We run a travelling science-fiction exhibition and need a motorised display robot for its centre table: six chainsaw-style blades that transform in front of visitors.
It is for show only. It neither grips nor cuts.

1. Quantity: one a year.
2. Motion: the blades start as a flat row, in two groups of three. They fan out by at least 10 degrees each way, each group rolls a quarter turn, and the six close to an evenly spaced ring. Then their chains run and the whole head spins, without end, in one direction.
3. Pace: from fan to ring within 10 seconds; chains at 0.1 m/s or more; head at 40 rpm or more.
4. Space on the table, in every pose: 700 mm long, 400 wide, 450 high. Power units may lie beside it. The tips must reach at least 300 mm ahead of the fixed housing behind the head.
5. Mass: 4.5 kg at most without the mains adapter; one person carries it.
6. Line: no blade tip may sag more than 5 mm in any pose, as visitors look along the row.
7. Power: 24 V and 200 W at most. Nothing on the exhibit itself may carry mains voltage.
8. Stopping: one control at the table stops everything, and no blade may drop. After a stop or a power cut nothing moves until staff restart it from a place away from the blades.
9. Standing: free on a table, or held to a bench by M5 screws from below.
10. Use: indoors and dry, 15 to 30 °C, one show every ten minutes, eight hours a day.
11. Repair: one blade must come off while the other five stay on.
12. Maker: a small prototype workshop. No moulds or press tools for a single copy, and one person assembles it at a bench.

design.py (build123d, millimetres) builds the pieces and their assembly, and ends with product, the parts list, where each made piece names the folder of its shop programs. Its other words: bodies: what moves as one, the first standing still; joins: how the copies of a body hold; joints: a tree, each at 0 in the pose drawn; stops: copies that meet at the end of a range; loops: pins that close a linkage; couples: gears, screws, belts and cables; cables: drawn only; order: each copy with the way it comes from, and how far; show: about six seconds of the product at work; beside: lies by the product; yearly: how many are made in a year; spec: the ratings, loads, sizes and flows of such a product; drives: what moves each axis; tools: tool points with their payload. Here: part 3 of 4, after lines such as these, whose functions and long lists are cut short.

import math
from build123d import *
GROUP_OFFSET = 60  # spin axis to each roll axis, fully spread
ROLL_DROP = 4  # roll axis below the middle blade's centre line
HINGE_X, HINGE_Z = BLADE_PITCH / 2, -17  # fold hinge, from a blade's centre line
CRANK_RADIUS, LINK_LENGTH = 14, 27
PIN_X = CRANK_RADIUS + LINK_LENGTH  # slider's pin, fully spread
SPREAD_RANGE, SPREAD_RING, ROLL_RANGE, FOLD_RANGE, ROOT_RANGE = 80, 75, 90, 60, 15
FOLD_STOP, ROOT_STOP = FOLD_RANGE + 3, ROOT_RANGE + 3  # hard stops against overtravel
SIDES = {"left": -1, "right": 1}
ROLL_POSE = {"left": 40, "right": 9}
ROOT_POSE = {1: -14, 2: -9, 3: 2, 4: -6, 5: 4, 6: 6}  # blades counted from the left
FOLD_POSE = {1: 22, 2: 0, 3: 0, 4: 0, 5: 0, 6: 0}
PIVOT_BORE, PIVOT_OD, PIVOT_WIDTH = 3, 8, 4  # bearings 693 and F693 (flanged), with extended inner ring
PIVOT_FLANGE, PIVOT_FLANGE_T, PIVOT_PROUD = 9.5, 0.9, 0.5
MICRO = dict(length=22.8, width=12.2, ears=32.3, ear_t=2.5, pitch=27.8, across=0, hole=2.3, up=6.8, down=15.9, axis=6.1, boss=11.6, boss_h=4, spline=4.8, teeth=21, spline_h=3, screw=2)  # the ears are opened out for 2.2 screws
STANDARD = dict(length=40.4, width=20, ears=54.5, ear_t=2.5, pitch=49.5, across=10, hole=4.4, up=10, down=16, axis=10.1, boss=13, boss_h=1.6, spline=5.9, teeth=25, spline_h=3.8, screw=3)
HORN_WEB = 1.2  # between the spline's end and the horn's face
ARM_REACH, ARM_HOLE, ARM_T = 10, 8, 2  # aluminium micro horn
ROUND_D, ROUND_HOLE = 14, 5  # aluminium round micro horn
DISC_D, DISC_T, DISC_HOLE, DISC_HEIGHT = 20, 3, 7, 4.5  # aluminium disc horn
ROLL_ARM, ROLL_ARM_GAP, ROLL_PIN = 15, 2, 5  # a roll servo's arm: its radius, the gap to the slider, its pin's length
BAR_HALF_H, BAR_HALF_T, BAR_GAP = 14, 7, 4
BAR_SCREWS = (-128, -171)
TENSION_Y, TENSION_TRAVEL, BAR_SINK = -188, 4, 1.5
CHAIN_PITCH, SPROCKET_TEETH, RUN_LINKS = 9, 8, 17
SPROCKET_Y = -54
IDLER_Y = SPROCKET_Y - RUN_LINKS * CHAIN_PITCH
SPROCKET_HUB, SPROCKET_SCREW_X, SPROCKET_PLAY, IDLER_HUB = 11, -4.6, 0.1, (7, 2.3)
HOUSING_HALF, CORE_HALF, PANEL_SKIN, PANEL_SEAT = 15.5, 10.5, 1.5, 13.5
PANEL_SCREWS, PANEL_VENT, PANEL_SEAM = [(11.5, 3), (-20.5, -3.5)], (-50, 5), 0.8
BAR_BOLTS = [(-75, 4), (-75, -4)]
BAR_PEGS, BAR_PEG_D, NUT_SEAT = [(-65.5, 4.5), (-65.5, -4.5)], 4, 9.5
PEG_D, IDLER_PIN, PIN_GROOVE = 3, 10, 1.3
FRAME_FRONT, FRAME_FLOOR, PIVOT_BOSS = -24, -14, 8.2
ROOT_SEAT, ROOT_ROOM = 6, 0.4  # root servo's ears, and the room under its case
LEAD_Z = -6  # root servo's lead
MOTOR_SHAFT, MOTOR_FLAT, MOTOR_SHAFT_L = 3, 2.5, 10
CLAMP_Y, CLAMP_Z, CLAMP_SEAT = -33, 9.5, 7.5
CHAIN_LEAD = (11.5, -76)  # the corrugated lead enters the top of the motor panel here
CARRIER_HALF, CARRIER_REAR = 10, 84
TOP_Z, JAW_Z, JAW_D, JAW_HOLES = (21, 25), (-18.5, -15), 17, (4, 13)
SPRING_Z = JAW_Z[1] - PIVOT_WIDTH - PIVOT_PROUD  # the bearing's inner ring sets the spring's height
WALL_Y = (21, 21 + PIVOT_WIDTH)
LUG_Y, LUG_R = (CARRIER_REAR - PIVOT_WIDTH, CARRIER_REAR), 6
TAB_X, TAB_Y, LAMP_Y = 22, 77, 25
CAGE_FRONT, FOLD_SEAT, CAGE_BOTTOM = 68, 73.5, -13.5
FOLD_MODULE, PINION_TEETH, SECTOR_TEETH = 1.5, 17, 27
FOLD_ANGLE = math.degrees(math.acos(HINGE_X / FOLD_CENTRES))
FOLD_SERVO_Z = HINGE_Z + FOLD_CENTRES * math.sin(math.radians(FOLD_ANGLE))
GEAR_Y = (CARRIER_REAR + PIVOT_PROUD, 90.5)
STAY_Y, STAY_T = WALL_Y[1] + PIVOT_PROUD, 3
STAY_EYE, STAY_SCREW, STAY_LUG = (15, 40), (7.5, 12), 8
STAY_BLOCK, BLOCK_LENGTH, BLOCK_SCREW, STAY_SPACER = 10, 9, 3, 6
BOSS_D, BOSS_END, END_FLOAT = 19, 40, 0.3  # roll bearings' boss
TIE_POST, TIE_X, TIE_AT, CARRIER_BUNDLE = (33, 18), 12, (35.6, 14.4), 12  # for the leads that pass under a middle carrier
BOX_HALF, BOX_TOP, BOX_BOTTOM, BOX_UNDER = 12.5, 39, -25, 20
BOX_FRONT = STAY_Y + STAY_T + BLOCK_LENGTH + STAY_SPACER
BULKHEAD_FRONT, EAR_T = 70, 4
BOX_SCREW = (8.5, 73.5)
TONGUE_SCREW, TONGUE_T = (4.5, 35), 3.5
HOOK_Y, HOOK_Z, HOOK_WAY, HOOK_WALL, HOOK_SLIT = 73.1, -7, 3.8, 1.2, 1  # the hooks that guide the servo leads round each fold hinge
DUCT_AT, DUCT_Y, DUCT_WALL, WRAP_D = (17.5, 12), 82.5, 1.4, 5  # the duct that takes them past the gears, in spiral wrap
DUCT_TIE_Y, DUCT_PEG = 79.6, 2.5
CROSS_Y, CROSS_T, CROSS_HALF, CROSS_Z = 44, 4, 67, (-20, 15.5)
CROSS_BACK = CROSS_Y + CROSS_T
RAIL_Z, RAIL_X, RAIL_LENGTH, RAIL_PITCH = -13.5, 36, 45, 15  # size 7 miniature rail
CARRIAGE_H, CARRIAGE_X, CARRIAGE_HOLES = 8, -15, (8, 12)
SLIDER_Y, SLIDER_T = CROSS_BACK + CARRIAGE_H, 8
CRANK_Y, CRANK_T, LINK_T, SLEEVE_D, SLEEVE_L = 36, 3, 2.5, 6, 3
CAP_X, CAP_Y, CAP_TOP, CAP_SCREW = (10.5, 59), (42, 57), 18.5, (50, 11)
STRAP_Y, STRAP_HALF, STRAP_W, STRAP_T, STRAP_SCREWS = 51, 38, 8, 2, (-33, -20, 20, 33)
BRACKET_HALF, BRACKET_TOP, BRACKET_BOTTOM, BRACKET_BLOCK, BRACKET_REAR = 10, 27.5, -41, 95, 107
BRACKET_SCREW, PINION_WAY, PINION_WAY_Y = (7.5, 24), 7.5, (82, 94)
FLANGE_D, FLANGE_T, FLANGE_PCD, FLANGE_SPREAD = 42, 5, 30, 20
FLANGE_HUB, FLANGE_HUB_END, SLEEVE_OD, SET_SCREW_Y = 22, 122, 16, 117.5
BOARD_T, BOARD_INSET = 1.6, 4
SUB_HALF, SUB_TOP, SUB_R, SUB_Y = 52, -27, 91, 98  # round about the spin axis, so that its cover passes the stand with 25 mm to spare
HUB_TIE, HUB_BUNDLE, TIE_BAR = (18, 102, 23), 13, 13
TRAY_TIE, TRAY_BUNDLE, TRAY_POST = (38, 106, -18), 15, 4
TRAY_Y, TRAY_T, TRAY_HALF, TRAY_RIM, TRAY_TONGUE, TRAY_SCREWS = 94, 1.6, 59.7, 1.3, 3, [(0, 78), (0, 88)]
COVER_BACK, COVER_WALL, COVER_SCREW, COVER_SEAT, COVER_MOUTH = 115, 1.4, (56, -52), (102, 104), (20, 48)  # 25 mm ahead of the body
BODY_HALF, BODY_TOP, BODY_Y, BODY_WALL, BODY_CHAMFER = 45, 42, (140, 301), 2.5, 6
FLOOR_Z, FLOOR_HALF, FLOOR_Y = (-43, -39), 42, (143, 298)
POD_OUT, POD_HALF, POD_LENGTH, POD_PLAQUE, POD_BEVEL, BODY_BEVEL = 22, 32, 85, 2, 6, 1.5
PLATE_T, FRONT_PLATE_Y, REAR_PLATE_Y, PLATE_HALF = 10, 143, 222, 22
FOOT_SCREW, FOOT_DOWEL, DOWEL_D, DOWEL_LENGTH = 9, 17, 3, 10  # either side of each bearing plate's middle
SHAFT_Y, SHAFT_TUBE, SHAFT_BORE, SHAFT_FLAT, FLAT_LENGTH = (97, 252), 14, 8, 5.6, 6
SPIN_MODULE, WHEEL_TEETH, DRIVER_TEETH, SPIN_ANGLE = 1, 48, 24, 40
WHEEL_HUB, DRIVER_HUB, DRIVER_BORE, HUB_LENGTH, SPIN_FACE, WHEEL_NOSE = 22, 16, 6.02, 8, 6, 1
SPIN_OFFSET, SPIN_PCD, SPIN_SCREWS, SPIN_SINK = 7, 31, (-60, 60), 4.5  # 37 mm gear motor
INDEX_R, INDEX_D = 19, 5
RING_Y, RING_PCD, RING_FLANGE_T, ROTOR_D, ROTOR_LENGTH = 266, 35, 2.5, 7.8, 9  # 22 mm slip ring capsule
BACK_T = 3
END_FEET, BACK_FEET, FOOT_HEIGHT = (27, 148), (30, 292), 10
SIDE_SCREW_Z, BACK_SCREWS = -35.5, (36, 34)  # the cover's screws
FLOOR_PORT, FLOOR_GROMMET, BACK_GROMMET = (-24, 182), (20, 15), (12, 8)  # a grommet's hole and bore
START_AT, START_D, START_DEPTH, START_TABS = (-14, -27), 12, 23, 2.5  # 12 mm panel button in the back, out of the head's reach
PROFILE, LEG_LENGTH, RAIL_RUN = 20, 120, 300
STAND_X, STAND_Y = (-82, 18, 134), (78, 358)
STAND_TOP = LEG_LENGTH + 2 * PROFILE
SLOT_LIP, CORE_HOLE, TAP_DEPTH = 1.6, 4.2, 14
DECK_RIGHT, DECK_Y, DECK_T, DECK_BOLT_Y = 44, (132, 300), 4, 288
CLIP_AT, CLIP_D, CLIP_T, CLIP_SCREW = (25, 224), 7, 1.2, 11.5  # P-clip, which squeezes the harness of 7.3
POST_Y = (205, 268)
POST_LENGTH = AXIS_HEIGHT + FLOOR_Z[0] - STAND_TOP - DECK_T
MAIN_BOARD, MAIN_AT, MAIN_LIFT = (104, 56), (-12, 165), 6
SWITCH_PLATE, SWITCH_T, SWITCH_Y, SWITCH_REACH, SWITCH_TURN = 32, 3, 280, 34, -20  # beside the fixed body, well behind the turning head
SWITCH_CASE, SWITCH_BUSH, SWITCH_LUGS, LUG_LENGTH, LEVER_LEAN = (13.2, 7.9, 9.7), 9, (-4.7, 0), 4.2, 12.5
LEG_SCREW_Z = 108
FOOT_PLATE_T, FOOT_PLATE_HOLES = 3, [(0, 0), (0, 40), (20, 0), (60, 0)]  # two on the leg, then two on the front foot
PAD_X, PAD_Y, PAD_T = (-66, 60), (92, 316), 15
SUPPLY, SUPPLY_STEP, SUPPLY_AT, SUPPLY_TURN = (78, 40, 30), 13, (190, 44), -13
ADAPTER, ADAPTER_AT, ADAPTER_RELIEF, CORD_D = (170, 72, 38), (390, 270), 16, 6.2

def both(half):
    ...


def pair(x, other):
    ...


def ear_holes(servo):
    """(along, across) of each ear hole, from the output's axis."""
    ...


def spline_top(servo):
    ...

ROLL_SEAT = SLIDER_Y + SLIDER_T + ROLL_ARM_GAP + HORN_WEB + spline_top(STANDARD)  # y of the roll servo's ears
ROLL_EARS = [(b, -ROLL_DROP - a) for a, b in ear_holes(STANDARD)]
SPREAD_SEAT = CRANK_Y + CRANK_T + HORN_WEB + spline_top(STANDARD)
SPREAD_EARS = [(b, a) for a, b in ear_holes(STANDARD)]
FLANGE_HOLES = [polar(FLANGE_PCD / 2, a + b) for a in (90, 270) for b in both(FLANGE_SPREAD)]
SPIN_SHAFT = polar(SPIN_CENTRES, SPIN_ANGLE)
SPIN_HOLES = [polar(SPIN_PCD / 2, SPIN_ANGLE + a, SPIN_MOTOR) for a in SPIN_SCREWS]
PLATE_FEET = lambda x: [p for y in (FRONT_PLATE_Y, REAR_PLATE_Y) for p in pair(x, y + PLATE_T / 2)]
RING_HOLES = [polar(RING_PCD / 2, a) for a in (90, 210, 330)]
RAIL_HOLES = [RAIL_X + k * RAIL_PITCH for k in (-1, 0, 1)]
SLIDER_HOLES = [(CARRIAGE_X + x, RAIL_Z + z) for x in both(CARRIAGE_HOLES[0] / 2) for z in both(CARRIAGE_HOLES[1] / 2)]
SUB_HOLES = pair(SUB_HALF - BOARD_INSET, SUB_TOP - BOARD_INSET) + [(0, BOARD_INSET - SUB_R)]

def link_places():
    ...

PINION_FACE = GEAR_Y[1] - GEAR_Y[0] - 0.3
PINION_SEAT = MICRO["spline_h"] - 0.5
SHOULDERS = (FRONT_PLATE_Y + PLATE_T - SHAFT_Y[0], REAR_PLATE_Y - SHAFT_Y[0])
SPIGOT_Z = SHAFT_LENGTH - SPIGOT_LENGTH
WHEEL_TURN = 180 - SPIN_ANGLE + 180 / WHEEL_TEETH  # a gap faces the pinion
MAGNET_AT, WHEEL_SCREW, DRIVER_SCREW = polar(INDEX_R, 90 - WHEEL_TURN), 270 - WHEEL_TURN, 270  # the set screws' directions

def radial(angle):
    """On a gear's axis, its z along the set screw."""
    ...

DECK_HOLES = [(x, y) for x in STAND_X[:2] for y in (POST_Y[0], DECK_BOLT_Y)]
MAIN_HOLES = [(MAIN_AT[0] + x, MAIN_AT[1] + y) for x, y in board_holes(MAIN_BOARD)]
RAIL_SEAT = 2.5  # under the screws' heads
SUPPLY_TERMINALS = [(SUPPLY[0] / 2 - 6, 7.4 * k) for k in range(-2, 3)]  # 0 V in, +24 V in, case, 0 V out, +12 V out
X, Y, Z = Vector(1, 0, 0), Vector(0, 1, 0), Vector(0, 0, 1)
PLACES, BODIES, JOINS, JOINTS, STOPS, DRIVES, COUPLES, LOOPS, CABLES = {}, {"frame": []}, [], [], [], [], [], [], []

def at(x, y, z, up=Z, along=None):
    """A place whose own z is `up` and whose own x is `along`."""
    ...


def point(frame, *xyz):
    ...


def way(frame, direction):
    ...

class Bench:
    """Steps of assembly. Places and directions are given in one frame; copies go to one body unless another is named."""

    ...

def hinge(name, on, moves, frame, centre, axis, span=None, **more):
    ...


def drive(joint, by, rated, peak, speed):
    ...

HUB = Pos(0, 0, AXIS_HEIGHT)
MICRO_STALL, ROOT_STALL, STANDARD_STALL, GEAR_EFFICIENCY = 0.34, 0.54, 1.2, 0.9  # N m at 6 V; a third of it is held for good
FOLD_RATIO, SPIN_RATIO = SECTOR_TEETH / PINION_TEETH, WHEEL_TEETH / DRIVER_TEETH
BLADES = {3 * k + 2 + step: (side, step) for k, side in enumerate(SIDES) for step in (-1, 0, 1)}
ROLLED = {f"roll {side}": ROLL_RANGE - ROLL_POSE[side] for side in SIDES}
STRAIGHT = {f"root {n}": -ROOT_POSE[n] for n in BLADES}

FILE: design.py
RING = {"spread": SPREAD_RING, **{f"fold {n}": FOLD_RANGE - FOLD_POSE[n] for n in BLADES if BLADES[n][1]}}
group_frame = lambda side: HUB * Pos(SIDES[side] * GROUP_OFFSET, 0, 0) * Rot(0, SIDES[side] * ROLL_POSE[side], 0)
folded = lambda k, angle: Pos(k * HINGE_X, 0, HINGE_Z) * Rot(0, k * angle, 0) * Pos(k * HINGE_X, 0, -HINGE_Z)
carrier_frame = lambda n: group_frame(BLADES[n][0]) * Pos(0, 0, ROLL_DROP) * folded(BLADES[n][1], FOLD_POSE[n])
blade_frame = lambda n: carrier_frame(n) * Rot(0, 0, ROOT_POSE[n])
SUPPLY_FRAME = Pos(*SUPPLY_AT, 0) * Rot(0, 0, SUPPLY_TURN)
SWITCH_FRAME = Pos(STAND_X[2], SWITCH_Y, STAND_TOP - PROFILE - SWITCH_T) * Rot(0, 0, SWITCH_TURN)
PLUG_FRAME = Pos(ADAPTER_AT[0] + 90, ADAPTER_AT[1] - 130, 13.5) * Rot(0, 0, -90)
SOCKET_FRAME = Pos(160, 169, 0) * Rot(0, 0, -7)
CLIP_FRAMES = [Pos(222, 153, 5) * Rot(0, 0, -35), Pos(216, 104, 5) * Rot(0, 0, 10),  # red and black on the 12 V, then on the converter's inlet
               *[SUPPLY_FRAME * Pos(SUPPLY[0] / 2 + 2.5, SUPPLY_TERMINALS[k][1], 14.8) * Rot(0, 0, turn) * Rot(0, 22, 0) for k, turn in ((1, 8), (0, -10))]]


def build_stand(bench):
    left, middle, right = STAND_X
    front, under, top = STAND_Y[0] - PROFILE / 2, STAND_TOP - PROFILE, STAND_TOP + DECK_T
    bench.each("Leg", [at(x, y, 0) for x in (left, right) for y in STAND_Y])
    bench.put("Slot nut", at(right, front + SLOT_LIP, LEG_SCREW_Z, -Y, Z), Z, 20)
    bench.put("Washer M5", at(right, front, LEG_SCREW_Z, -Y), -Y)
    bench.each("Button screw M5x6", [at(right, front - 1, LEG_SCREW_Z, -Y)])
    for x in (left, right):  # the front feet reach below the blades' tips; a plate on the -x side holds each to its leg
        face, y, z = x - PROFILE / 2, STAND_Y[0], PROFILE / 2
        bench.put("Stand rail", at(x, front - RAIL_RUN, z, Y), -Y)
        for a, b in FOOT_PLATE_HOLES:
            along, travel = (-Y, y - a - front + RAIL_RUN + 5) if a else (Z, LEG_LENGTH - z - b + 5)
            bench.put("Slot nut", at(face + SLOT_LIP, y - a, z + b, -X, along), along, travel)
        bench.put("Foot plate", at(face, y, z, -X, -Y), -X)
        bench.each("Button screw M5x8", [at(face - FOOT_PLATE_T, y - a, z + b, -X) for a, b in FOOT_PLATE_HOLES])
    for y in STAND_Y:
        bench.put("Cross bar", at(left - PROFILE / 2, y, LEG_LENGTH + PROFILE / 2, X), Z)
        bench.put("Slot nut", at(middle, y, under - SLOT_LIP), -X, middle - left + PROFILE)
    for x in STAND_X:
        bench.put("Stand rail", at(x, front, STAND_TOP - PROFILE / 2, Y), Z)
    for x, y in DECK_HOLES:
        bench.put("Slot nut", at(x, y, STAND_TOP - SLOT_LIP, Z, Y), Y, front + RAIL_RUN - y + 5)
    bench.put("Slot nut", at(right, SWITCH_Y, under + SLOT_LIP, -Z, Y), -Y, SWITCH_Y - front + 5)
    bench.each("Button screw M5x50", [at(x, y, STAND_TOP) for x in (left, right) for y in STAND_Y], 55)
    bench.each("Button screw M5x25", [at(middle, y, STAND_TOP) for y in STAND_Y], 30)
    bench.put("Deck", Pos(0, 0, STAND_TOP), Z)
    bench.each("Button screw M5x8", [at(x, y, top) for x, y in DECK_HOLES])
    bench.each("Spacer 6", [at(x, y, top) for x, y in MAIN_HOLES])
    bench.put("Main board", Pos(*MAIN_AT, top + MAIN_LIFT), Z)
    bench.each("Button screw M3x12", [at(x, y, top + MAIN_LIFT + BOARD_T) for x, y in MAIN_HOLES])
    clip_screw = Pos(CLIP_AT[0] + CLIP_SCREW, CLIP_AT[1], top + 2 * CLIP_T + 0.2)
    bench.put("P-clip", Pos(*CLIP_AT, top), Z)
    bench.put("Washer M4", clip_screw, Z)
    bench.each("Button screw M4x8", [clip_screw * Pos(0, 0, 0.8)])
    switch = Bench(SWITCH_FRAME, "frame")
    switch.put("Switch plate")
    lever = Z.rotate(Axis.Y, -LEVER_LEAN) * 15
    switch.put("Stop switch", Pos(-SWITCH_REACH, 0, 0), path=[way(SWITCH_FRAME, -Z * SWITCH_BUSH), way(SWITCH_FRAME, -lever)])
    switch.put("Switch nut", Pos(-SWITCH_REACH, 0, SWITCH_T), path=[way(SWITCH_FRAME, Z * (SWITCH_BUSH - SWITCH_T)), way(SWITCH_FRAME, lever)])
    bench.take("stop switch", switch, -Z, 30)
    bench.each("Button screw M5x8", [at(right, SWITCH_Y, under - SWITCH_T, -Z)])

def build_spindle():
    """Each bearing is pressed up to its shoulder by the inner ring; the plates slide on, and keep the shaft from both ends."""
    bench, rear = Bench(HUB, "frame"), REAR_PLATE_Y + PLATE_T
    shaft = bench.put("Main shaft", at(0, SHAFT_Y[0], 0, Y), body="head")
    for shoulder, outward in zip(SHOULDERS, (-Y, Y)):
        rings = bench.unit("Main bearing outer ring", "Main bearing inner ring", at(0, SHAFT_Y[0] + shoulder, 0, outward), outward, 60, (None, "head"))
        JOINS.append([rings[1], shaft, "press"])
    bench.put("Front bearing plate", at(0, FRONT_PLATE_Y, 0, Y, -X), -Y, 60)
    plate = bench.put("Rear bearing plate", at(0, rear, 0, -Y), Y, 35)
    JOINS.append([bench.put("Index sensor", at(0, rear + HUB_LENGTH - 23, INDEX_R, Y), -Y), plate, "glue"])
    place = at(0, rear, 0, Y, -X) * Rot(0, 0, WHEEL_TURN)
    wheel = bench.put("Spin wheel", place, Y, 25, "head")
    JOINS.append([bench.put("Index magnet", place * Pos(*MAGNET_AT, HUB_LENGTH), Y, 10, "head"), wheel, "glue"])
    bench.each("Set screw M4x5", [place * radial(WHEEL_SCREW) * Pos(0, 0, SHAFT_FLAT + 5)], 8, "head")
    hose = bench.put("Ring hose", at(0, SHAFT_Y[0] + SPIGOT_Z, 0, Y), Y, 10, "head")
    JOINS.append([hose, shaft, "press"])
    return bench, wheel, hose


def build_body(stand):
    bench, under, rear = Bench(HUB, "frame"), FLOOR_Z[0], REAR_PLATE_Y + PLATE_T
    floor = bench.put("Floor plate", Pos(0, 0, under))
    JOINS.extend([dowel, floor, "press"] for dowel in bench.each("Dowel", [at(x, y, under) for x, y in PLATE_FEET(FOOT_DOWEL)], 10))
    bench.put("Floor grommet", Pos(*FLOOR_PORT, FLOOR_Z[1]), Z, 15)
    for y in POST_Y:
        bench.put("Post", Pos(0, y, under - POST_LENGTH), -Z)
    bench.each("Button screw M5x12", [at(0, y, FLOOR_Z[1]) for y in POST_Y])
    spindle, wheel, hose = build_spindle()
    bench.take("spindle", spindle, Z, 20)
    bench.each("Cap screw M4x12", [at(x, y, under, -Z) for x, y in PLATE_FEET(FOOT_SCREW)])
    outward = X.rotate(Axis.Y, -SPIN_ANGLE)
    motor = bench.unit("Spin motor", "Spin motor shaft", at(SPIN_SHAFT[0], REAR_PLATE_Y, SPIN_SHAFT[1], Y, outward.cross(Y)), outward, 40, (None, "spin pinion"), 270)
    bench.each("Cap screw M3x8", [at(x, rear - SPIN_SINK, z, Y) for x, z in SPIN_HOLES])
    pinion_place = at(SPIN_SHAFT[0], rear, SPIN_SHAFT[1], Y, outward)
    pinion = bench.put("Spin pinion", pinion_place, Y, 20, "spin pinion")
    bench.each("Set screw M3x5", [pinion_place * radial(DRIVER_SCREW) * Pos(0, 0, 7.5)], 8, "spin pinion")
    bench.put("Body front", Pos(), -Y, 60)
    bench.each("Tapping screw 2.9x13", [at(x, y, under, -Z) for x, y in pair(*END_FEET)])
    back = Bench(HUB, "frame")
    back.put("Body back")
    back.put("Back grommet", at(0, BODY_Y[1] + BACK_T, 0, Y), Y, 15)
    back.put("Start button", at(START_AT[0], BODY_Y[1] + BACK_T, START_AT[1], Y), Y, 30)
    back.put("Button nut", at(START_AT[0], BODY_Y[1], START_AT[1], -Y), -Y, 25)
    ring = back.unit("Slip ring stator", "Slip ring rotor", at(0, RING_Y, 0, Y, -X), -Y, 40, (None, "head"))
    back.each("Tapping screw 3.5x9.5", [at(x, RING_Y, z, -Y) for x, z in RING_HOLES])
    bench.take("back", back, Y, 50)
    JOINS.append([ring[1], hose, "press"])  # the hose turns the rotor, and takes up a millimetre of offset
    bench.each("Tapping screw 2.9x13", [at(x, y, under, -Z) for x, y in pair(*BACK_FEET)])
    stand.take("rear body", bench, Z, 40)
    stand.each("Button screw M5x12", [at(0, y, STAND_TOP, -Z) for y in POST_Y])
    hinge("spin", "frame", "head", HUB, (0, FRONT_PLATE_Y, 0), Y, after={**STRAIGHT, **ROLLED, **RING})
    hinge("spin pinion", "frame", "spin pinion", HUB, (SPIN_SHAFT[0], rear, SPIN_SHAFT[1]), Y)
    COUPLES.append({"follows": "spin pinion", "drive": "spin", "ratio": -SPIN_RATIO, "between": [pinion, wheel]})
    drive("spin", motor, 0.35 * SPIN_RATIO * GEAR_EFFICIENCY, 0.9 * SPIN_RATIO * GEAR_EFFICIENCY, 300)  # the peak is that of the driver's 1.5 A limit


def close_body(stand):
    shell, bench = Bench(HUB, "frame"), Bench(HUB, "frame")
    bench.steps = stand.steps
    cover = shell.put("Body cover")
    JOINS.extend([shell.put("Side pod", at(s * BODY_HALF, BODY_Y[0] + POD_PLAQUE, 0, Z * s, X * s), X * s), cover, "glue"] for s in (-1, 1))
    bench.take("cover", shell, Z, 90)
    bench.each("Tapping screw 2.9x9.5", [at(x, BODY_Y[1] + BACK_T, z, Y) for x, z in pair(*BACK_SCREWS)])
    for s in (-1, 1):
        bench.each("Tapping screw 2.9x9.5", [at(s * BODY_HALF, END_FEET[1], SIDE_SCREW_Z, X * s)])


def link_pivot(bench, x, body, screw):
    bench.put("Spacer 3", at(x, CRANK_Y, 0, -Y), -Y, 10, body)
    bench.put("Link washer", at(x, CRANK_Y - SLEEVE_L, 0, -Y), -Y, 10, body)
    bench.each(screw, [at(x, CRANK_Y - SLEEVE_L - 1, 0, -Y)], 35, body)


def build_hub(bench):
    bracket = bench.put("Hub bracket")
    bench.inserts("Insert M4", [at(x, BRACKET_REAR, z, Y) for x, z in FLANGE_HOLES], bracket)
    servo = bench.unit("Standard servo case", "Standard servo output", at(0, SPREAD_SEAT, 0, -Y, Z), -Y, 25, (None, "crank"))
    bench.put("Servo frame", Pos(), -Y, 20)
    bench.put("Cross plate", at(0, CROSS_BACK, 0, -Y), -Y)
    bench.each("Tapping screw 3.5x19", [at(x, CROSS_Y, z, -Y) for x, z in SPREAD_EARS], 25)
    bench.each("Tapping screw 2.2x8", [at(x, 59, z, -Y) for x, z in pair(*BRACKET_SCREW)])
    for side, s in SIDES.items():
        body, rear = f"slider {side}", SLIDER_Y + SLIDER_T
        bench.put("Guide rail", at(s * RAIL_X, CROSS_BACK, RAIL_Z, Y), Y)
        bench.each("Cap screw M2x6", [at(s * x, CROSS_BACK + RAIL_SEAT, RAIL_Z, Y) for x in RAIL_HOLES])
        bench.put("Guide carriage", at(s * (GROUP_OFFSET + CARRIAGE_X), CROSS_BACK, RAIL_Z, Y), X * s, 40, body)
        slider = Bench(HUB * Pos(s * GROUP_OFFSET, 0, 0), body)
        slider.put("Slider", at(0, rear, 0, -Y) if s > 0 else at(0, SLIDER_Y, 0, Y, -X))
        slider.put("Roll shaft", at(0, SLIDER_Y, 0, -Y), -Y, 10)
        bench.take(body, slider, Y, 45)
        bench.each("Cap screw M2x10", [at(s * (GROUP_OFFSET + x), rear, z, Y) for x, z in SLIDER_HOLES], 20, body)
        cap = bench.put("Right cap" if s > 0 else "Left cap", Pos(), Z)
        bench.inserts("Insert M3", [at(s * x, STRAP_Y, CAP_TOP) for x in STRAP_SCREWS[2:]], cap)
        bench.each("Tapping screw 2.9x13", [at(s * CAP_SCREW[0], CROSS_Y, CAP_SCREW[1], -Y)])
    bench.put("Strap", Pos(0, STRAP_Y, CAP_TOP), Z)
    bench.each("Button screw M3x6", [at(x, STRAP_Y, CAP_TOP + STRAP_T) for x in STRAP_SCREWS])
    bench.each("Tapping screw 2.2x8", [at(0, STRAP_Y, CAP_TOP + STRAP_T)])
    face = CRANK_Y + CRANK_T
    bench.put("Disc horn", at(0, face, 0, -Y, Z), -Y, 10, "crank")
    bench.each("Button screw M3x6", [at(0, face, 0, -Y)], 20, "crank")
    bench.put("Crank", at(0, face, 0, -Y), -Y, 10, "crank")
    bench.each("Button screw M3x6", [at(0, CRANK_Y, z, -Y) for z in both(DISC_HOLE)], 20, "crank")
    hinge("spread", "head", "crank", HUB, (0, face, 0), Y, [0, SPREAD_RANGE], after=ROLLED)
    drive("spread", servo, STANDARD_STALL / 3, STANDARD_STALL, 60)
    for side, s in SIDES.items():
        level = CRANK_Y - (SLEEVE_L - LINK_T) / 2
        bench.put("Spacer 20", at(s * PIN_X, SLIDER_Y, 0, -Y), -Y, 25, f"slider {side}")
        bench.put("Spread link", at(s * CRANK_RADIUS, level, 0, -Y, X * s), -Y, 10, f"link {side}")
        link_pivot(bench, s * CRANK_RADIUS, "crank", "Button screw M3x8")
        link_pivot(bench, s * PIN_X, f"slider {side}", "Button screw M3x30")
        hinge(f"link {side}", "crank", f"link {side}", HUB, (s * CRANK_RADIUS, level - LINK_T / 2, 0), Y)
        JOINTS.append({"name": f"slide {side}", "type": "slide", "on": "head", "moves": f"slider {side}", "at": point(HUB, s * (GROUP_OFFSET + CARRIAGE_X), CROSS_BACK + 3, RAIL_Z), "axis": [-s, 0, 0]})
        LOOPS.append({"between": [f"link {side}", f"slider {side}"], "at": point(HUB, s * PIN_X, level - LINK_T / 2, 0), "axis": [0, 1, 0]})


def build_group(hub, side):
    middle = next(n for n in BLADES if BLADES[n] == (side, 0))
    frame, body, slider = carrier_frame(middle), f"carrier {middle}", f"slider {side}"
    bench = Bench(frame, body)
    bench.steps = hub.steps
    front = Bench(frame, body)
    carrier = front.put("Middle carrier")
    front.bearing("Roll bearing", at(0, WALL_Y[0], -ROLL_DROP, Y), -Y, carrier, slider)
    front.bearing("Roll bearing", at(0, BOSS_END, -ROLL_DROP, -Y), Y, carrier, slider)
    front.inserts("Insert M3", [at(x, STAY_Y, z, Y) for x, z in pair(*STAY_SCREW)], carrier)
    front.put("Hinge stay", at(0, STAY_Y + STAY_T, 0, -Y), path=[way(frame, (0, 2, 0)), way(frame, (0, 30, 0))])
    front.each("Button screw M3x6", [at(x, STAY_Y + STAY_T, z, Y) for x, z in pair(*STAY_SCREW)])
    bench.take(body, front, -Y, 30)
    bench.put("Washer M3", at(0, WALL_Y[0] - END_FLOAT, -ROLL_DROP, -Y), -Y, 10, slider)
    bench.each("Button screw M3x6", [at(0, WALL_Y[0] - END_FLOAT - 0.5, -ROLL_DROP, -Y)], 20, slider)
    hinge(f"roll {side}", slider, body, frame, (0, BOSS_END, -ROLL_DROP), Y * SIDES[side], [-ROLL_POSE[side], ROLL_RANGE - ROLL_POSE[side]], after=STRAIGHT)
    outputs, carriers = {}, {}
    for k in (-1, 1):
        n = middle + k
        outer, gear = Bench(carrier_frame(n), f"carrier {n}"), f"fold pinion {n}"
        carrier = carriers[n] = outer.put("Right carrier" if k > 0 else "Left carrier")
        outer.bearing("Pivot bearing", at(-k * HINGE_X, WALL_Y[0], HINGE_Z, Y), -Y, carrier, body)
        outer.bearing("Pivot bearing", at(-k * HINGE_X, LUG_Y[1], HINGE_Z, -Y), Y, carrier, body)
        mount, turn = at(0, FOLD_SEAT, FOLD_SERVO_Z, Y, Z), k * (FOLD_POSE[n] * FOLD_RATIO - 90 - FOLD_ANGLE)  # in the flat row a tooth points at the hinge
        servo = outer.unit("Micro servo case", "Micro servo output", mount, X * k, 25, (None, gear), turn)
        outer.each("Tapping screw 2.2x8", [mount * Pos(a, b, MICRO["ear_t"]) for a, b in ear_holes(MICRO)])
        outputs[n] = mount * Rot(0, 0, turn) * Pos(0, 0, spline_top(MICRO) + HORN_WEB)
        if n == max(BLADES):
            JOINS.append([outer.put("Status lamp", Pos(-CARRIER_HALF, LAMP_Y, TOP_Z[0] + 0.5), -X, 10), carrier, "glue"])
        bench.take(f"carrier {n}", outer, Z, 80)
        bench.each("Button screw M3x8", [at(k * HINGE_X, WALL_Y[0] - PIVOT_PROUD, HINGE_Z, -Y)])
        hinge(f"fold {n}", body, f"carrier {n}", frame, (k * HINGE_X, sum(WALL_Y) / 2, HINGE_Z), Y * k, [-FOLD_POSE[n], FOLD_RANGE - FOLD_POSE[n]], after=ROLLED)
        hinge(gear, f"carrier {n}", gear, carrier_frame(n), (0, GEAR_Y[0], FOLD_SERVO_Z), Y * k)
        drive(f"fold {n}", servo, MICRO_STALL / 3 * FOLD_RATIO * GEAR_EFFICIENCY, MICRO_STALL * FOLD_RATIO * GEAR_EFFICIENCY, 60)
    rear = Bench(frame, body)
    box = rear.put("Servo box")
    JOINS.extend([sleeve, box, "press"] for sleeve in rear.each("Spacer 6", [at(x, GEAR_Y[0], z, Y) for x, z in pair(HINGE_X, HINGE_Z)], 10))
    rear.each("Tapping screw 2.2x8", [at(x, y, BOX_TOP) for x, y in pair(*BOX_SCREW)])
    mount, turn = at(0, ROLL_SEAT, -ROLL_DROP, -Y, -Z), SIDES[side] * ROLL_POSE[side]
    servo = rear.unit("Standard servo case", "Standard servo output", mount, Y, 35, (None, slider), turn)
    rear.each("Tapping screw 3.5x9.5", [at(x, ROLL_SEAT, z, Y) for x, z in ROLL_EARS])
    arm = mount * Rot(0, 0, turn) * Pos(0, 0, spline_top(STANDARD) + HORN_WEB)  # clocked in plain view, with the servo at the end of its travel
    rear.put("Roll arm", arm, -Y, 8, slider)
    rear.each("Button screw M3x6", [arm], 10, slider)
    rear.each("Spacer 5", [arm * Pos(ROLL_ARM, 0, 0)], 10, slider)
    rear.each("Button screw M3x8", [arm * Pos(ROLL_ARM, 0, ROLL_PIN)], 10, slider)
    bench.take(f"servo box {side}", rear, Y, 70)
    bench.each("Tapping screw 2.9x9.5", [at(x, y, TOP_Z[1] + TONGUE_T) for x, y in pair(*TONGUE_SCREW)])
    for x, z in pair(*STAY_EYE):
        bench.put("Stay block", at(x, STAY_Y + STAY_T, z, Y, -X), Z, 12)
        bench.put("Spacer 6", at(x, BOX_FRONT - STAY_SPACER, z, Y), Z, 12)
        bench.put("Nut M3", at(x, BOX_FRONT + EAR_T, z, Y), Z, 12)
    bench.each("Cap screw M3x25", [at(x, STAY_Y, z, -Y) for x, z in pair(*STAY_EYE)], 30)
    bench.each("Cap screw M2x6", [at(x, STAY_Y + STAY_T + BLOCK_SCREW, z + 1.5 + 6) for x, z in pair(*STAY_EYE)], 10)
    bench.each("Button screw M3x16", [at(x, GEAR_Y[1], z, Y) for x, z in pair(HINGE_X, HINGE_Z)])
    for x, z in pair(HINGE_X, HINGE_Z):
        bench.put("Lock nut M3", at(x, LUG_Y[0] - PIVOT_PROUD, z, -Y), path=[way(frame, (0, -6, 0)), way(frame, (0, 0, -22))])
    drive(f"roll {side}", servo, STANDARD_STALL / 3, STANDARD_STALL, 90)
    for n, face in outputs.items():  # each pinion goes on last, with its carrier against the flat row's stop and its servo at zero
        gear = Bench(carrier_frame(n), f"fold pinion {n}")
        pinion = gear.put("Fold pinion", face * Pos(0, 0, -PINION_SEAT - HORN_WEB))
        gear.put("Round horn", face, -Y, 8)
        gear.each("Pan screw M2x5", [face * Pos(x, 0, PINION_FACE - PINION_SEAT - HORN_WEB) for x in both(ROUND_HOLE)], 10)
        out_of_mesh = Vector(BLADES[n][1] * HINGE_X, 0, FOLD_SERVO_Z - HINGE_Z).normalized()
        bench.take(gear.body, gear, path=[way(gear.frame, move) for move in (Y * MICRO["spline_h"], out_of_mesh * 2.5 * FOLD_MODULE, Z * 30)])
        bench.each("Pan screw M2x5", [frame.inverse() * gear.frame * face], 10, gear.body)
        COUPLES.append({"follows": gear.body, "drive": f"fold {n}", "ratio": FOLD_RATIO, "between": [pinion, box]})
        STOPS.append({"joint": f"fold {n}", "at": FOLD_STOP - FOLD_POSE[n], "between": [carriers[n], box]})


def build_chain(frame, n):
    """The links are laid round both wheels one after another, and their pins are pressed in, plain end first."""
    bench = Bench(frame, f"blade {n}")
    bench.put("Tension fork")
    idler = bench.put("Idler", Pos(0, IDLER_Y, 0), -Y, 20, f"idler {n}")
    bench.put("Idler pin", at(-IDLER_PIN / 2, IDLER_Y, 0, X), -X, 12)
    sprocket = bench.put("Sprocket", Pos(0, SPROCKET_Y, 0), Y, 20, f"sprocket {n}")
    bench.each("Set screw M2x4", [Pos(SPROCKET_SCREW_X, SPROCKET_Y, MOTOR_FLAT - MOTOR_SHAFT / 2 + 4)], 8, f"sprocket {n}")
    straight = lambda k: k % (RUN_LINKS + SPROCKET_TEETH // 2) < RUN_LINKS
    links = [bench.put("Chain link", place, Vector(way(place, -Y if straight(k) else Z)), 8) for k, place in enumerate(link_places())]
    pins = bench.put("Chain pins", Pos(), X, 10)
    JOINS.extend([link, pins, "press"] for link in links)
    COUPLES.append({"follows": f"idler {n}", "drive": f"chain {n}", "between": [idler, sprocket], "belt": pins})
    return bench


def build_blade(stand, n):
    frame, body, carrier = blade_frame(n), f"blade {n}", f"carrier {n}"
    bench, straighten = Bench(frame, body), Rot(0, 0, -ROOT_POSE[n])
    panel = bench.put("Motor panel")
    JOINS.append([bench.put("Lead ferrule", Pos(*CHAIN_LEAD, 0), Z, 10), panel, "glue"])
    motor = bench.unit("Chain motor", "Chain motor shaft", Pos(0, SPROCKET_Y, 0), -X, 20, (None, f"sprocket {n}"))
    bench.put("Motor clamp", Pos(), -X, 10)
    bench.each("Tapping screw 2.2x8", [at(CLAMP_SEAT - 2, CLAMP_Y, z, -X) for z in both(CLAMP_Z)])
    bench.put("Bar plate", Pos(), -X, 20)
    bench.take(f"chain {n}", build_chain(frame, n), -X, 20)
    bench.put("Spine plate", Pos(), -X, 20)
    bench.each("Washer M3", [at(BAR_HALF_T - BAR_SINK, TENSION_Y, 0, X)], 8)
    bench.each("Washer M3", [at(-BAR_HALF_T, TENSION_Y, 0, -X)], 8)
    bolts = [(y, 0) for y in BAR_SCREWS] + [(TENSION_Y, 0.5)]  # with the washers' thickness
    bench.each("Button screw M3x16", [at(BAR_HALF_T - BAR_SINK + lift, y, 0, X) for y, lift in bolts])
    bench.each("Nut M3", [at(-BAR_HALF_T - lift, y, 0, -X) for y, lift in bolts], 8)
    root = Bench(frame, body)
    core = root.put("Root frame")
    root.inserts("Insert M3", [at(0, 0, FRAME_FLOOR - PIVOT_PROUD, -Z)], core)
    brake = root.put("Friction washer", Pos(0, 0, JAW_Z[1]), -Z, 10)
    JOINS.append([brake, core, "glue"])
    servo = root.unit("Root servo case", "Root servo output", at(0, 0, ROOT_SEAT, Z, Y), -X, 25, (None, carrier), -ROOT_POSE[n])
    root.each("Tapping screw 2.2x8", [at(0, a, ROOT_SEAT + MICRO["ear_t"]) for a, _ in ear_holes(MICRO)])
    root.put("Arm horn", straighten * at(0, 0, TOP_Z[0], Z, Y), Z, 10, carrier)
    root.each("Pan screw M2x5", [straighten * at(0, 0, TOP_Z[0])], 12, carrier)
    bench.take(f"root {n}", root, -X, 30)
    bench.each("Tapping screw 2.9x9.5", [at(PANEL_SEAT, y, z, X) for y, z in PANEL_SCREWS])
    bench.put("Hood", Pos(), path=[way(frame, (-2.7, 0, 0)), way(frame, (0, 0, 25))])
    bench.put("Plain panel", Pos(), -X, 15)
    bench.each("Tapping screw 2.9x9.5", [at(-PANEL_SEAT, y, z, -X) for y, z in PANEL_SCREWS])
    bench.each("Cap screw M2x25", [at(PANEL_SEAT, y, z, X) for y, z in BAR_BOLTS], 35)
    bench.each("Nut M2", [at(-NUT_SEAT, y, z, -X) for y, z in BAR_BOLTS], 10)
    fixing = Bench(carrier_frame(n), carrier)
    fixing.steps = stand.steps
    fixing.take(body, bench, -Y, 30)
    fixing.each("Pan screw M2x6", [at(x, 0, TOP_Z[1]) for x in both(ARM_HOLE)], 12)
    fixing.unit("Root bearing outer ring", "Root bearing inner ring", at(0, 0, JAW_Z[1] - PIVOT_WIDTH), -Z, 10, (None, body))
    fixing.put("Wave spring", at(0, 0, SPRING_Z), -Z, 8, body)
    fixing.put("Pivot washer", at(0, 0, SPRING_Z, -Z), -Z, 8, body)
    fixing.each("Button screw M3x10", [at(0, 0, SPRING_Z - 1, -Z)], 12, body)
    aside = {f"root {m}": math.copysign(ROOT_RANGE, m - n) - ROOT_POSE[m] for m in BLADES if m != n and BLADES[m][0] == BLADES[n][0]}  # its neighbours fan away first
    hinge(f"root {n}", carrier, body, frame, (0, 0, 0), Z, [-ROOT_RANGE - ROOT_POSE[n], ROOT_RANGE - ROOT_POSE[n]], after={**ROLLED, "fold 1": -FOLD_POSE[1], **aside}, holds_by=[brake, BODIES[carrier][0]])
    hinge(f"chain {n}", body, f"sprocket {n}", frame, (0, SPROCKET_Y, 0), X)
    hinge(f"idler {n}", body, f"idler {n}", frame, (0, IDLER_Y, 0), X)
    STOPS.extend({"joint": f"root {n}", "at": end - ROOT_POSE[n], "between": [core, BODIES[carrier][0]]} for end in both(ROOT_STOP))
    drive(f"root {n}", servo, ROOT_STALL / 3, ROOT_STALL, 30)
    drive(f"chain {n}", motor, 0.05, 0.15, 600)


def build_robot():
    stand, head = Bench(Pos(), "frame"), Bench(HUB, "head")
    build_stand(stand)
    build_body(stand)
    build_hub(head)
    for side in SIDES:
        build_group(head, side)
    head.put("Hub flange", at(0, BRACKET_REAR, 0, Y, -X), Y)
    head.each("Cap screw M4x12", [at(x, BRACKET_REAR + FLANGE_T, z, Y) for x, z in FLANGE_HOLES])
    tray = Bench(HUB, "head")
    tray.put("Board tray")
    tray.put("Sub board", at(0, SUB_Y, 0, Y, -X), Y, 15)
    tray.each("Tapping screw 2.9x6.5", [at(x, SUB_Y + BOARD_T, z, Y) for x, z in SUB_HOLES])
    head.take("sub board", tray, -Z, 30)
    head.each("Tapping screw 2.9x9.5", [at(x, y, BRACKET_BOTTOM - TRAY_TONGUE, -Z) for x, y in TRAY_SCREWS])
    stand.take("head", head, -Y, 50)
    for direction in (-X, -Z):
        stand.each("Set screw M4x5", [HUB * Pos(direction * (SHAFT_FLAT + 5)) * at(0, SET_SCREW_Y, 0, direction)], 10, "head")
    for n in BLADES:
        build_blade(stand, n)
    for side, s in SIDES.items():
        middle = next(n for n in BLADES if BLADES[n] == (side, 0))
        post = carrier_frame(middle) * at(s * TIE_X, *TIE_AT, X, -Z)
        JOINS.append([stand.put("Carrier tie", post, body=f"carrier {middle}", in_place="tied"), BODIES[f"carrier {middle}"][0], "tie"])
        JOINS.append([stand.put("Hub tie", HUB * at(s * HUB_TIE[0], *HUB_TIE[1:], Z, Y), body="head", in_place="tied"), "Hub bracket-1", "tie"])
        JOINS.append([stand.put("Tray tie", HUB * at(s * TRAY_TIE[0], *TRAY_TIE[1:], Z, Y), body="head", in_place="tied"), "Board tray-1", "tie"])
        for x in both(DUCT_AT[0]):
            duct = carrier_frame(middle) * at(x, DUCT_TIE_Y, DUCT_AT[1] - DUCT_PEG / 2, Y, X * math.copysign(1, x))
            JOINS.append([stand.put("Duct tie", duct, body=f"carrier {middle}", in_place="tied"), f"Servo box-{1 + (s > 0)}", "tie"])
    stand.put("Board cover", HUB, body="head", path=[way(HUB, Y * (COVER_BACK - TRAY_Y + 1)), way(HUB, -Z * 6), way(HUB, -X * 140)])
    stand.each("Tapping screw 2.9x9.5", [HUB * at(x, COVER_SEAT[1], z, Y) for x, z in pair(*COVER_SCREW)], body="head")
    close_body(stand)
    stand.put("Pad", Pos(sum(PAD_X) / 2, sum(PAD_Y) / 2, 0), -X, 200)
    stand.unit("Supply case", "Supply core", SUPPLY_FRAME, Z)
    stand.put("Terminal cover", SUPPLY_FRAME, Z)
    stand.put("Adapter", Pos(*ADAPTER_AT, 0), Z)
    stand.put("Mains plug", PLUG_FRAME, Z)
    stand.put("Power socket", SOCKET_FRAME, Z)
    for colour, place in zip(("Red", "Black") * 2, CLIP_FRAMES):
        stand.put(f"{colour} clip", place, Z)
    return stand.steps


ORDER = build_robot()

# ================================================================ cables
# Rails: 24 V 8.3 A from the closed desk adapter, the only part on the mains, through the in-line socket to the main board (fuse 8 A).
#        12 V 2 A from the perforated converter, which the main board feeds by a twin lead (fuse 2 A each way): spin motor, relays, main Nano.
#        A MOSFET behind the fuse keeps this rail off if its two clips are swapped.
#        6 V from four step-down modules of 8 A on the sub board, each for a quarter of its plugs (6.8 A at most).
#        They take 24 V through the head's relay (10 A) and five + five ways of the slip ring (10 A).
#        All 19 drives of the head stalled at once draw 6 x 1.5 + 4 x 1 + 3 x 2.3 + 6 x 0.7 = 24.1 A at 6 V, which is 6.8 A at 24 V.
#        5 V for the sub board's controller from a regulator of its own on the 24 V, and for the main board's logic from its Nano. The rails share their ground.
# Stop switch: by its own two wires it breaks the coils of both relays. One cuts the head; the other shorts the spin motor, which brakes it.
#        The friction washers hold the blades at their roots only; folds and rolls have no brakes yet, so a blade can still drop there.
# Start button: by its own two wires it pulls the relays in, and a contact of theirs holds them. After a stop or a loss of power nothing moves until it is pressed;
#        each servo is then asked where it stands, and starts from there.
# Main board: spin motor (2 A stalled) on a full bridge that limits it to 1.5 A, its encoder on two inputs, both by the six-core lead;
#        index sensor by its three-core lead; serial line to the sub board by a twin lead and two ways of the slip ring,
#        with a resistor in its outgoing core, so that the Nano doesn't feed the sub board while the head is off;
#        a shunt reads the head's current, and the Nano drops the relays if it doesn't fall back after a step.
#        Start button and index sensor have JST PH plugs, so that they can't be swapped with the XH plugs of stop switch and serial line.
# Sub board: 13 servos on one serial bus, each by its own flat lead; the controller shuts the 6 V modules down if one of them lags its command.
#        Each drive has a resettable fuse that holds its rated third and trips at a stall (hold / stall in A):
#        root 0.5 / 1.5, fold 0.35 / 1, roll and spread 0.75 / 2.3, chain 0.25 / 0.7.
#        Six chain motors, each by a corrugated lead, on one MOSFET whose shunt shows a jam; status lamp on a fuse, by its twin lead.
# An outer carrier's leads hang in a bight between two hooks, round the fold's axis and ahead of the gears, so that folding doesn't draw on them.
# They pass the gears in spiral wrap, in a duct; behind it the wrap has a loop for the roll, and is tied to the tray ahead of the plugs.
PIN_HEIGHT, PLUG_HEIGHT = 6, {"PH": 8, "XH": 9.8, "VH": 16.5}  # JST plugs, mated
PLUG_COLUMNS, PLUG_ROWS = (45, 35, 25, -25, -35, -45), (-48, -59.5, -70)
SUB_PLUGS = {"spread": (-25, -36.5), "data": (-35, -36.5), "lamp": (-45.5, -38.5), "24 V in": (26, -34),
             **{f"{kind} {n}": (x, y) for kind, y in zip(("root", "turn", "chain"), PLUG_ROWS) for n, x in zip(BLADES, PLUG_COLUMNS)}}
MAIN_PLUGS = {"motor": (-32, 23), "index": (-15, 23), "data": (-2, 23), "stop": (10, 23), "start": (-8, 9), "converter": (23, 23), "24 V in": (46, -9), "24 V out": (46, 9)}
MAIN_SERIES = {"index": "PH", "start": "PH", "24 V in": "VH", "24 V out": "VH"}  # the others are XH
CORRUGATED, DATA_LEAD, FLAT_LEAD, STOUT_LEAD, WIRE, POWER_WIRE = 4.5, 0.9, 1.1, 1.4, 1.6, 2.4  # 28, 26, 24, 22 and 16 AWG in the last five
RED_WIRE, BLACK_WIRE, ORANGE_WIRE, YELLOW_WIRE, SLEEVE = ([finish] for finish in ("#c8382c plastic", "black plastic", "#d9703a plastic", "#d8b84a plastic", "#141416 plastic"))
SERVO_WIRE, LAYER = BLACK_WIRE * 3, FLAT_LEAD + 0.05
# Places in the ties and in the P-clip, from their middles
IN_TRAY_TIE = {"inner chain": (-4.4, -2.8), "middle chain": (-4.9, 1.7), "outer chain": (-1.7, 4.9), "inner wrap": (4.2, -2.6), "outer wrap": (3.7, 3.2), "roll": (0.3, -0.3), "spread": (-1.2, -0.5), "data": (1.2, 6)}
IN_P_CLIP = [(2, 1.2), (-0.1, 1.3), (2.1, -1.1), (0.7, 2.6), (-2, 1.1), (-2.6, -0.8), (0.1, -2.3), (-1.8, -2), (-1.1, -0.7), (0.4, -0.2), (-0.9, 2.6)]


def lead(d, finishes, *legs):
    """One core for each finish, side by side. A leg is a body, its frame and points in that frame.
    A point's fourth entry sets the direction, which otherwise follows its neighbours; a fifth sets the line in which the cores lie."""
    stops = [(body, frame, Vector(point(frame, *p[:3])), [Vector(way(frame, v)) for v in p[3:]]) for body, frame, points in legs for p in points]
    chords = [(b[2] - a[2]).normalized() for a, b in zip(stops, stops[1:])]
    cores, beside = [[] for _ in finishes], Vector(way(stops[0][1], X))
    for (body, frame, p, given), a, b in zip(stops, chords[:1] + chords, chords + chords[-1:]):
        along = (given[0] if given else a + b).normalized()
        beside = given[1] if given[1:] else beside + Y * 0.01
        beside = (beside - along * beside.dot(along)).normalized()
        for k, core in enumerate(cores):
            core.append([body, point(Pos(), *(p + beside * d * (k - (len(cores) - 1) / 2))), way(Pos(), along)])
    CABLES.extend({"d": d, "finish": finish, "through": core} for finish, core in zip(finishes, cores))


on_blade = lambda n, *points: (f"blade {n}", blade_frame(n), points)
on_carrier = lambda n, *points: (f"carrier {n}", carrier_frame(n), points)
on_head = lambda *points: ("head", HUB, points)
on_body = lambda *points: ("frame", HUB, points)
on_stand = lambda *points, frame=Pos(): ("frame", frame, points)
sided = lambda s, *points: [(s * x, y, z, *(Vector(s * u, v, w) for u, v, w in ways)) for x, y, z, *ways in points]  # points given for the +x side


def sub_plug(name, d, lane=0):
    """Under the cover, in a lane beside the plugs of the rows above, and by a quarter turn into its own."""
    x, z, top, radius = -SUB_PLUGS[name][0], SUB_PLUGS[name][1], COVER_BACK - COVER_WALL - d / 2, 3 * d + 0.2
    passing = [(x + lane * 3.5, top - (1.8 + 0.6 * lane) * abs(lane), z + 16, -Z, X)] if lane else []
    return on_head(*passing, (x, top, z + radius, -Z, X), (x, top - radius, z, -Y, X), (x, SUB_Y + BOARD_T + PIN_HEIGHT, z, -Y, X))

def main_plug(name, pin=(0, 0)):
    x, y = map(sum, zip(MAIN_AT, MAIN_PLUGS[name], pin))
    z = STAND_TOP + DECK_T + MAIN_LIFT + BOARD_T
    return on_stand((x, y, z + PLUG_HEIGHT[MAIN_SERIES.get(name, "XH")], -Z), (x, y, z + PIN_HEIGHT, -Z))


def tray_tie(s, name, levels=(2, -3), layer=0):
    """Down through the tie on one side of the tray."""
    x, y = IN_TRAY_TIE[name]
    return on_head(*[(s * (TRAY_TIE[0] + x), TRAY_TIE[1] + y + layer * LAYER, TRAY_TIE[2] + z, -Z, X) for z in levels])


def tail(s, name, plug, finishes, layer=0, lane=0):
    """The cores of one lead, from the end of their sleeve to their plug."""
    x, y = IN_TRAY_TIE[name]
    rise = [on_head((s * (TRAY_TIE[0] + x) * 0.6 - SUB_PLUGS[plug][0] * 0.4 + lane, 110.6 + 0.2 * y + layer * LAYER / 2, SUB_TOP - 6))] if SUB_PLUGS[plug][1] in PLUG_ROWS else []
    lead(FLAT_LEAD, finishes, tray_tie(s, name, (-1, -3), layer), *rise, sub_plug(plug, FLAT_LEAD, lane))


def into_wrap(middle, k, layer):
    return on_carrier(middle, *sided(k, *[(DUCT_AT[0] + (layer - 1) * LAYER, DUCT_TIE_Y + y, DUCT_AT[1], Y, -Z) for y in (-1.5, 1.5)]))


def bight(n, layer):
    """Down through the outer carrier's hook, under the gap and up through the servo box's hook into the wrap."""
    k, off = BLADES[n][1], (layer + 0.55) * LAYER
    down = sided(k, *[(-CARRIER_HALF - off, HOOK_Y, z, -Z, Y) for z in (7.5, HOOK_Z)])
    up = sided(k, (HINGE_X + 1.2, HOOK_Y - 1, HINGE_Z + 1 + off, -X, Y), *[(BOX_HALF + off, HOOK_Y, HOOK_Z + z, Z, Y) for z in (0, 5)], (DUCT_AT[0] + (layer - 1) * LAYER, HOOK_Y, 7, Z, Y))
    return on_carrier(n, *down), on_carrier(n - k, *up), into_wrap(n - k, k, layer)


def wire_servos():
    root = lambda n: on_blade(n, (0, MICRO["axis"] - 1, LEAD_Z, Y), (0, 13, LEAD_Z, Y))
    for side, s in SIDES.items():
        middle = next(n for n in BLADES if BLADES[n] == (side, 0))
        loop = lambda near, *far: (on_carrier(middle, *sided(s, near)), on_head(*sided(s, *far)))
        for k, name, *bends in ((-s, "inner wrap", (-18, 98, 13, (-2, 9, 4)), (63, 130, 22, (-3, 6, -8)), (44, 112, -2, (-2, -9, -4))),
                                (s, "outer wrap", (18, 97, 13, (1, 9, 3)), (58, 132, 6, (-5, 0, 1)), (41, 122, 3, (-4, -8, -5)))):
            n = middle + k
            lead(FLAT_LEAD, SERVO_WIRE, root(n), on_carrier(n, *sided(k, (0.3, 23, -5, Y), (0.3, 28, 0, Z), (0, 28, 13, Z), (0, 35, 20.2, Y), (0, 54, 20.2, Y), (-1, 61.5, 18.2), (-6.5, 64.5, 17.6), (-11, 66.5, 14.5))), *bight(n, 0))
            lead(FLAT_LEAD, SERVO_WIRE, on_carrier(n, *sided(k, (-1, 59.5, 14, Z, Y), (-4.5, 59.5, 17.6, -X, Y), (-10.5, 61.5, 17), (-12.4, 68.5, 13.5))), *bight(n, 1))
            duct = [(DUCT_AT[0], y, DUCT_AT[1], Y) for y in (DUCT_TIE_Y - 1.5, GEAR_Y[1] + 1)]
            lead(WRAP_D, SLEEVE, on_carrier(middle, *sided(k, *duct)), *loop(*bends), tray_tie(s, name))
            tail(s, name, f"root {n}", SERVO_WIRE, 0)
            tail(s, name, f"turn {n}", SERVO_WIRE, -1, -1)
        lead(FLAT_LEAD, SERVO_WIRE, root(middle), on_carrier(middle, *sided(-s, (1.5, 18.2, -1, Z), (5.5, 19.8, 5), (12, 20.4, 6.5), (13.8, 22, 15), (12.3, 26.5, 20.5), (12.6, 33, 22.4, Y), (15.5, 46, 22), (18, 64, 16))), into_wrap(middle, -s, 2))
        tail(s, "inner wrap", f"root {middle}", SERVO_WIRE, 1)
        end = ROLL_SEAT + STANDARD["down"]
        lead(STOUT_LEAD, SERVO_WIRE, on_carrier(middle, (0, end - 2, -13, -Z), (0, end + 2.5, -17.5, Y)), *loop((3, 115, -7, (-3, 5, 8)), (47, 129, 25, (-9, -2, 3))), tray_tie(s, "roll"), sub_plug(f"turn {middle}", STOUT_LEAD, -1))
    lead(STOUT_LEAD, SERVO_WIRE, on_head((0, 70, 9, Z), (0, 70, 13, Z), (1, 74, 25), (2, 88, 33), (7, 108, 33), (24, 117, 17), (35, 109, 0)), tray_tie(1, "spread"), sub_plug("spread", STOUT_LEAD))
    lead(FLAT_LEAD, RED_WIRE + BLACK_WIRE, on_carrier(6, (-11.4, LAMP_Y + 7, TOP_Z[0] + 1.3, Y, Z), (-12, 50, 21.5), (-13.6, 67, 16)), *bight(6, 2))
    tail(1, "outer wrap", "lamp", RED_WIRE + BLACK_WIRE, 1)


def over_hub(n, rise, crest, tie):
    """Up between the groups, in an arch well above the fold gears, and down through the tie on the bracket."""
    side = BLADES[n][0]
    rise, crest, tie = sided(SIDES[side], rise, crest, (HUB_TIE[0] + tie[0], HUB_TIE[1] + tie[1], HUB_TIE[2], -Z))
    return on_head(rise), (f"slider {side}", HUB, [crest]), on_head(tie)


def wire_chains():
    """The loops over the blades are the slack that the fold takes up, and those over the hub are for the roll."""
    socket = lambda n, *points: on_blade(n, (*CHAIN_LEAD, 15, Z), (*CHAIN_LEAD, 24, Z), *points)
    place = {n: f"{('inner', 'middle', 'outer')[1 + SIDES[side] * k]} chain" for n, (side, k) in BLADES.items()}
    tied = lambda n: tray_tie(SIDES[BLADES[n][0]], place[n])
    ways = {"high": ((37.6, 14.9), (35.4, 14.1)), "low": ((36.8, 10.8), (35.7, 9.6)), "front": ((33.1, 12.8), (31.9, 12))}  # (y, z) in the carrier's tie and in its web's window
    through = lambda n, name, out: on_carrier(n, *sided(SIDES[BLADES[n][0]], *[(x, *ways[name][x == 0], -X) for x in (TIE_X, 0, -TIE_X)], out))
    for n in BLADES:  # the two cores, from the ends of the sleeve to the plug and to the motor's tabs
        tail(SIDES[BLADES[n][0]], place[n], f"chain {n}", RED_WIRE + BLACK_WIRE, 0, 1)
        for finish, x, tab in ((RED_WIRE, 11.4, [(11, -26.5, 8.5), (9, -26, 4)]), (BLACK_WIRE, 12.8, [(12.6, -27, 9), (12.4, -26, 0), (9, -26, -4)])):
            lead(FLAT_LEAD, finish, on_blade(n, (*CHAIN_LEAD, 15, -Z), (x, -71, 11, Y), (x, -52, 10.5), (x, -34, 13.6, Y), *tab))
    lead(CORRUGATED, SLEEVE, socket(1, (2, -86, 37), (-16, -88, 30), (-24, -72, 14), (-22, -40, 8), (-30, -8, 8), (-28, 22, 10)), on_carrier(1, (-8, 36, 11, X)), through(2, "front", (-20, 33, 10, (-8, -1, -6))),
         *over_hub(1, (6, 39, 30, (-4, 3, 9)), (18, 76, 55, (-2, 10, -1)), (-0.2, 3)), tied(1))
    lead(CORRUGATED, SLEEVE, socket(2, (4, -72, 40), (-18, -56, 47), (-26, -26, 45), (-32, 4, 46)), on_carrier(2, (-29, 26, 42), (-24, 37, 26)), through(2, "high", (-20, 37, 12, (-8, -1, -6))),
         *over_hub(2, (6, 45, 32, (-2, 4, 9)), (22, 78, 52, (-2, 10, 0)), (2.6, -1)), tied(2))
    lead(CORRUGATED, SLEEVE, socket(3, (12, -64, 39), (6, -38, 41), (3, -4, 37)), on_carrier(3, (5, 19, 30), (-6, 38, 38), (-20, 58, 46), (-24, 79, 42), (-14, 102, 18)), on_head((-36, 105, 5)), tied(3))
    lead(CORRUGATED, SLEEVE, socket(4, (22, -66, 40)), on_carrier(5, (1, -43, 52), (12, -16, 56), (28, 1, 58), (44, 14, 55), (53, 26, 42), (44, 36, 31), (28, 39, 29.5)), through(5, "high", (-23, 35, 13, (-8, -2, -5))),
         *over_hub(4, (8, 39, 20, (-5, 8, 3)), (16, 74, 48, (-2, 10, 2)), (-0.2, -2.4)), tied(4))
    lead(CORRUGATED, SLEEVE, socket(5, (24, -66, 41)), on_carrier(5, (40, -43, 52), (43, -13, 55), (50, 10, 54), (59, 28, 42), (48, 41, 33), (28, 43.5, 28)), through(5, "low", (-18, 38, 9, (-9, 3, -4))),
         *over_hub(5, (2, 39, 36, (-3, 5, 8)), (23, 79, 52, (-2, 9, -2)), (3.4, 1)), tied(5))
    lead(CORRUGATED, SLEEVE, socket(6, (24, -74, 39), (44, -58, 42), (50, -34, 42), (43, -6, 33), (26, 20, 18)), on_carrier(6, (2, 35, 11)), through(5, "front", (-21, 33, 9, (-7, 0, -7))),
         *over_hub(6, (9, 42, 24, (-5, 3, 8)), (19, 76, 51, (-3, 9, 2)), (-0.6, 3.9)), tied(6))
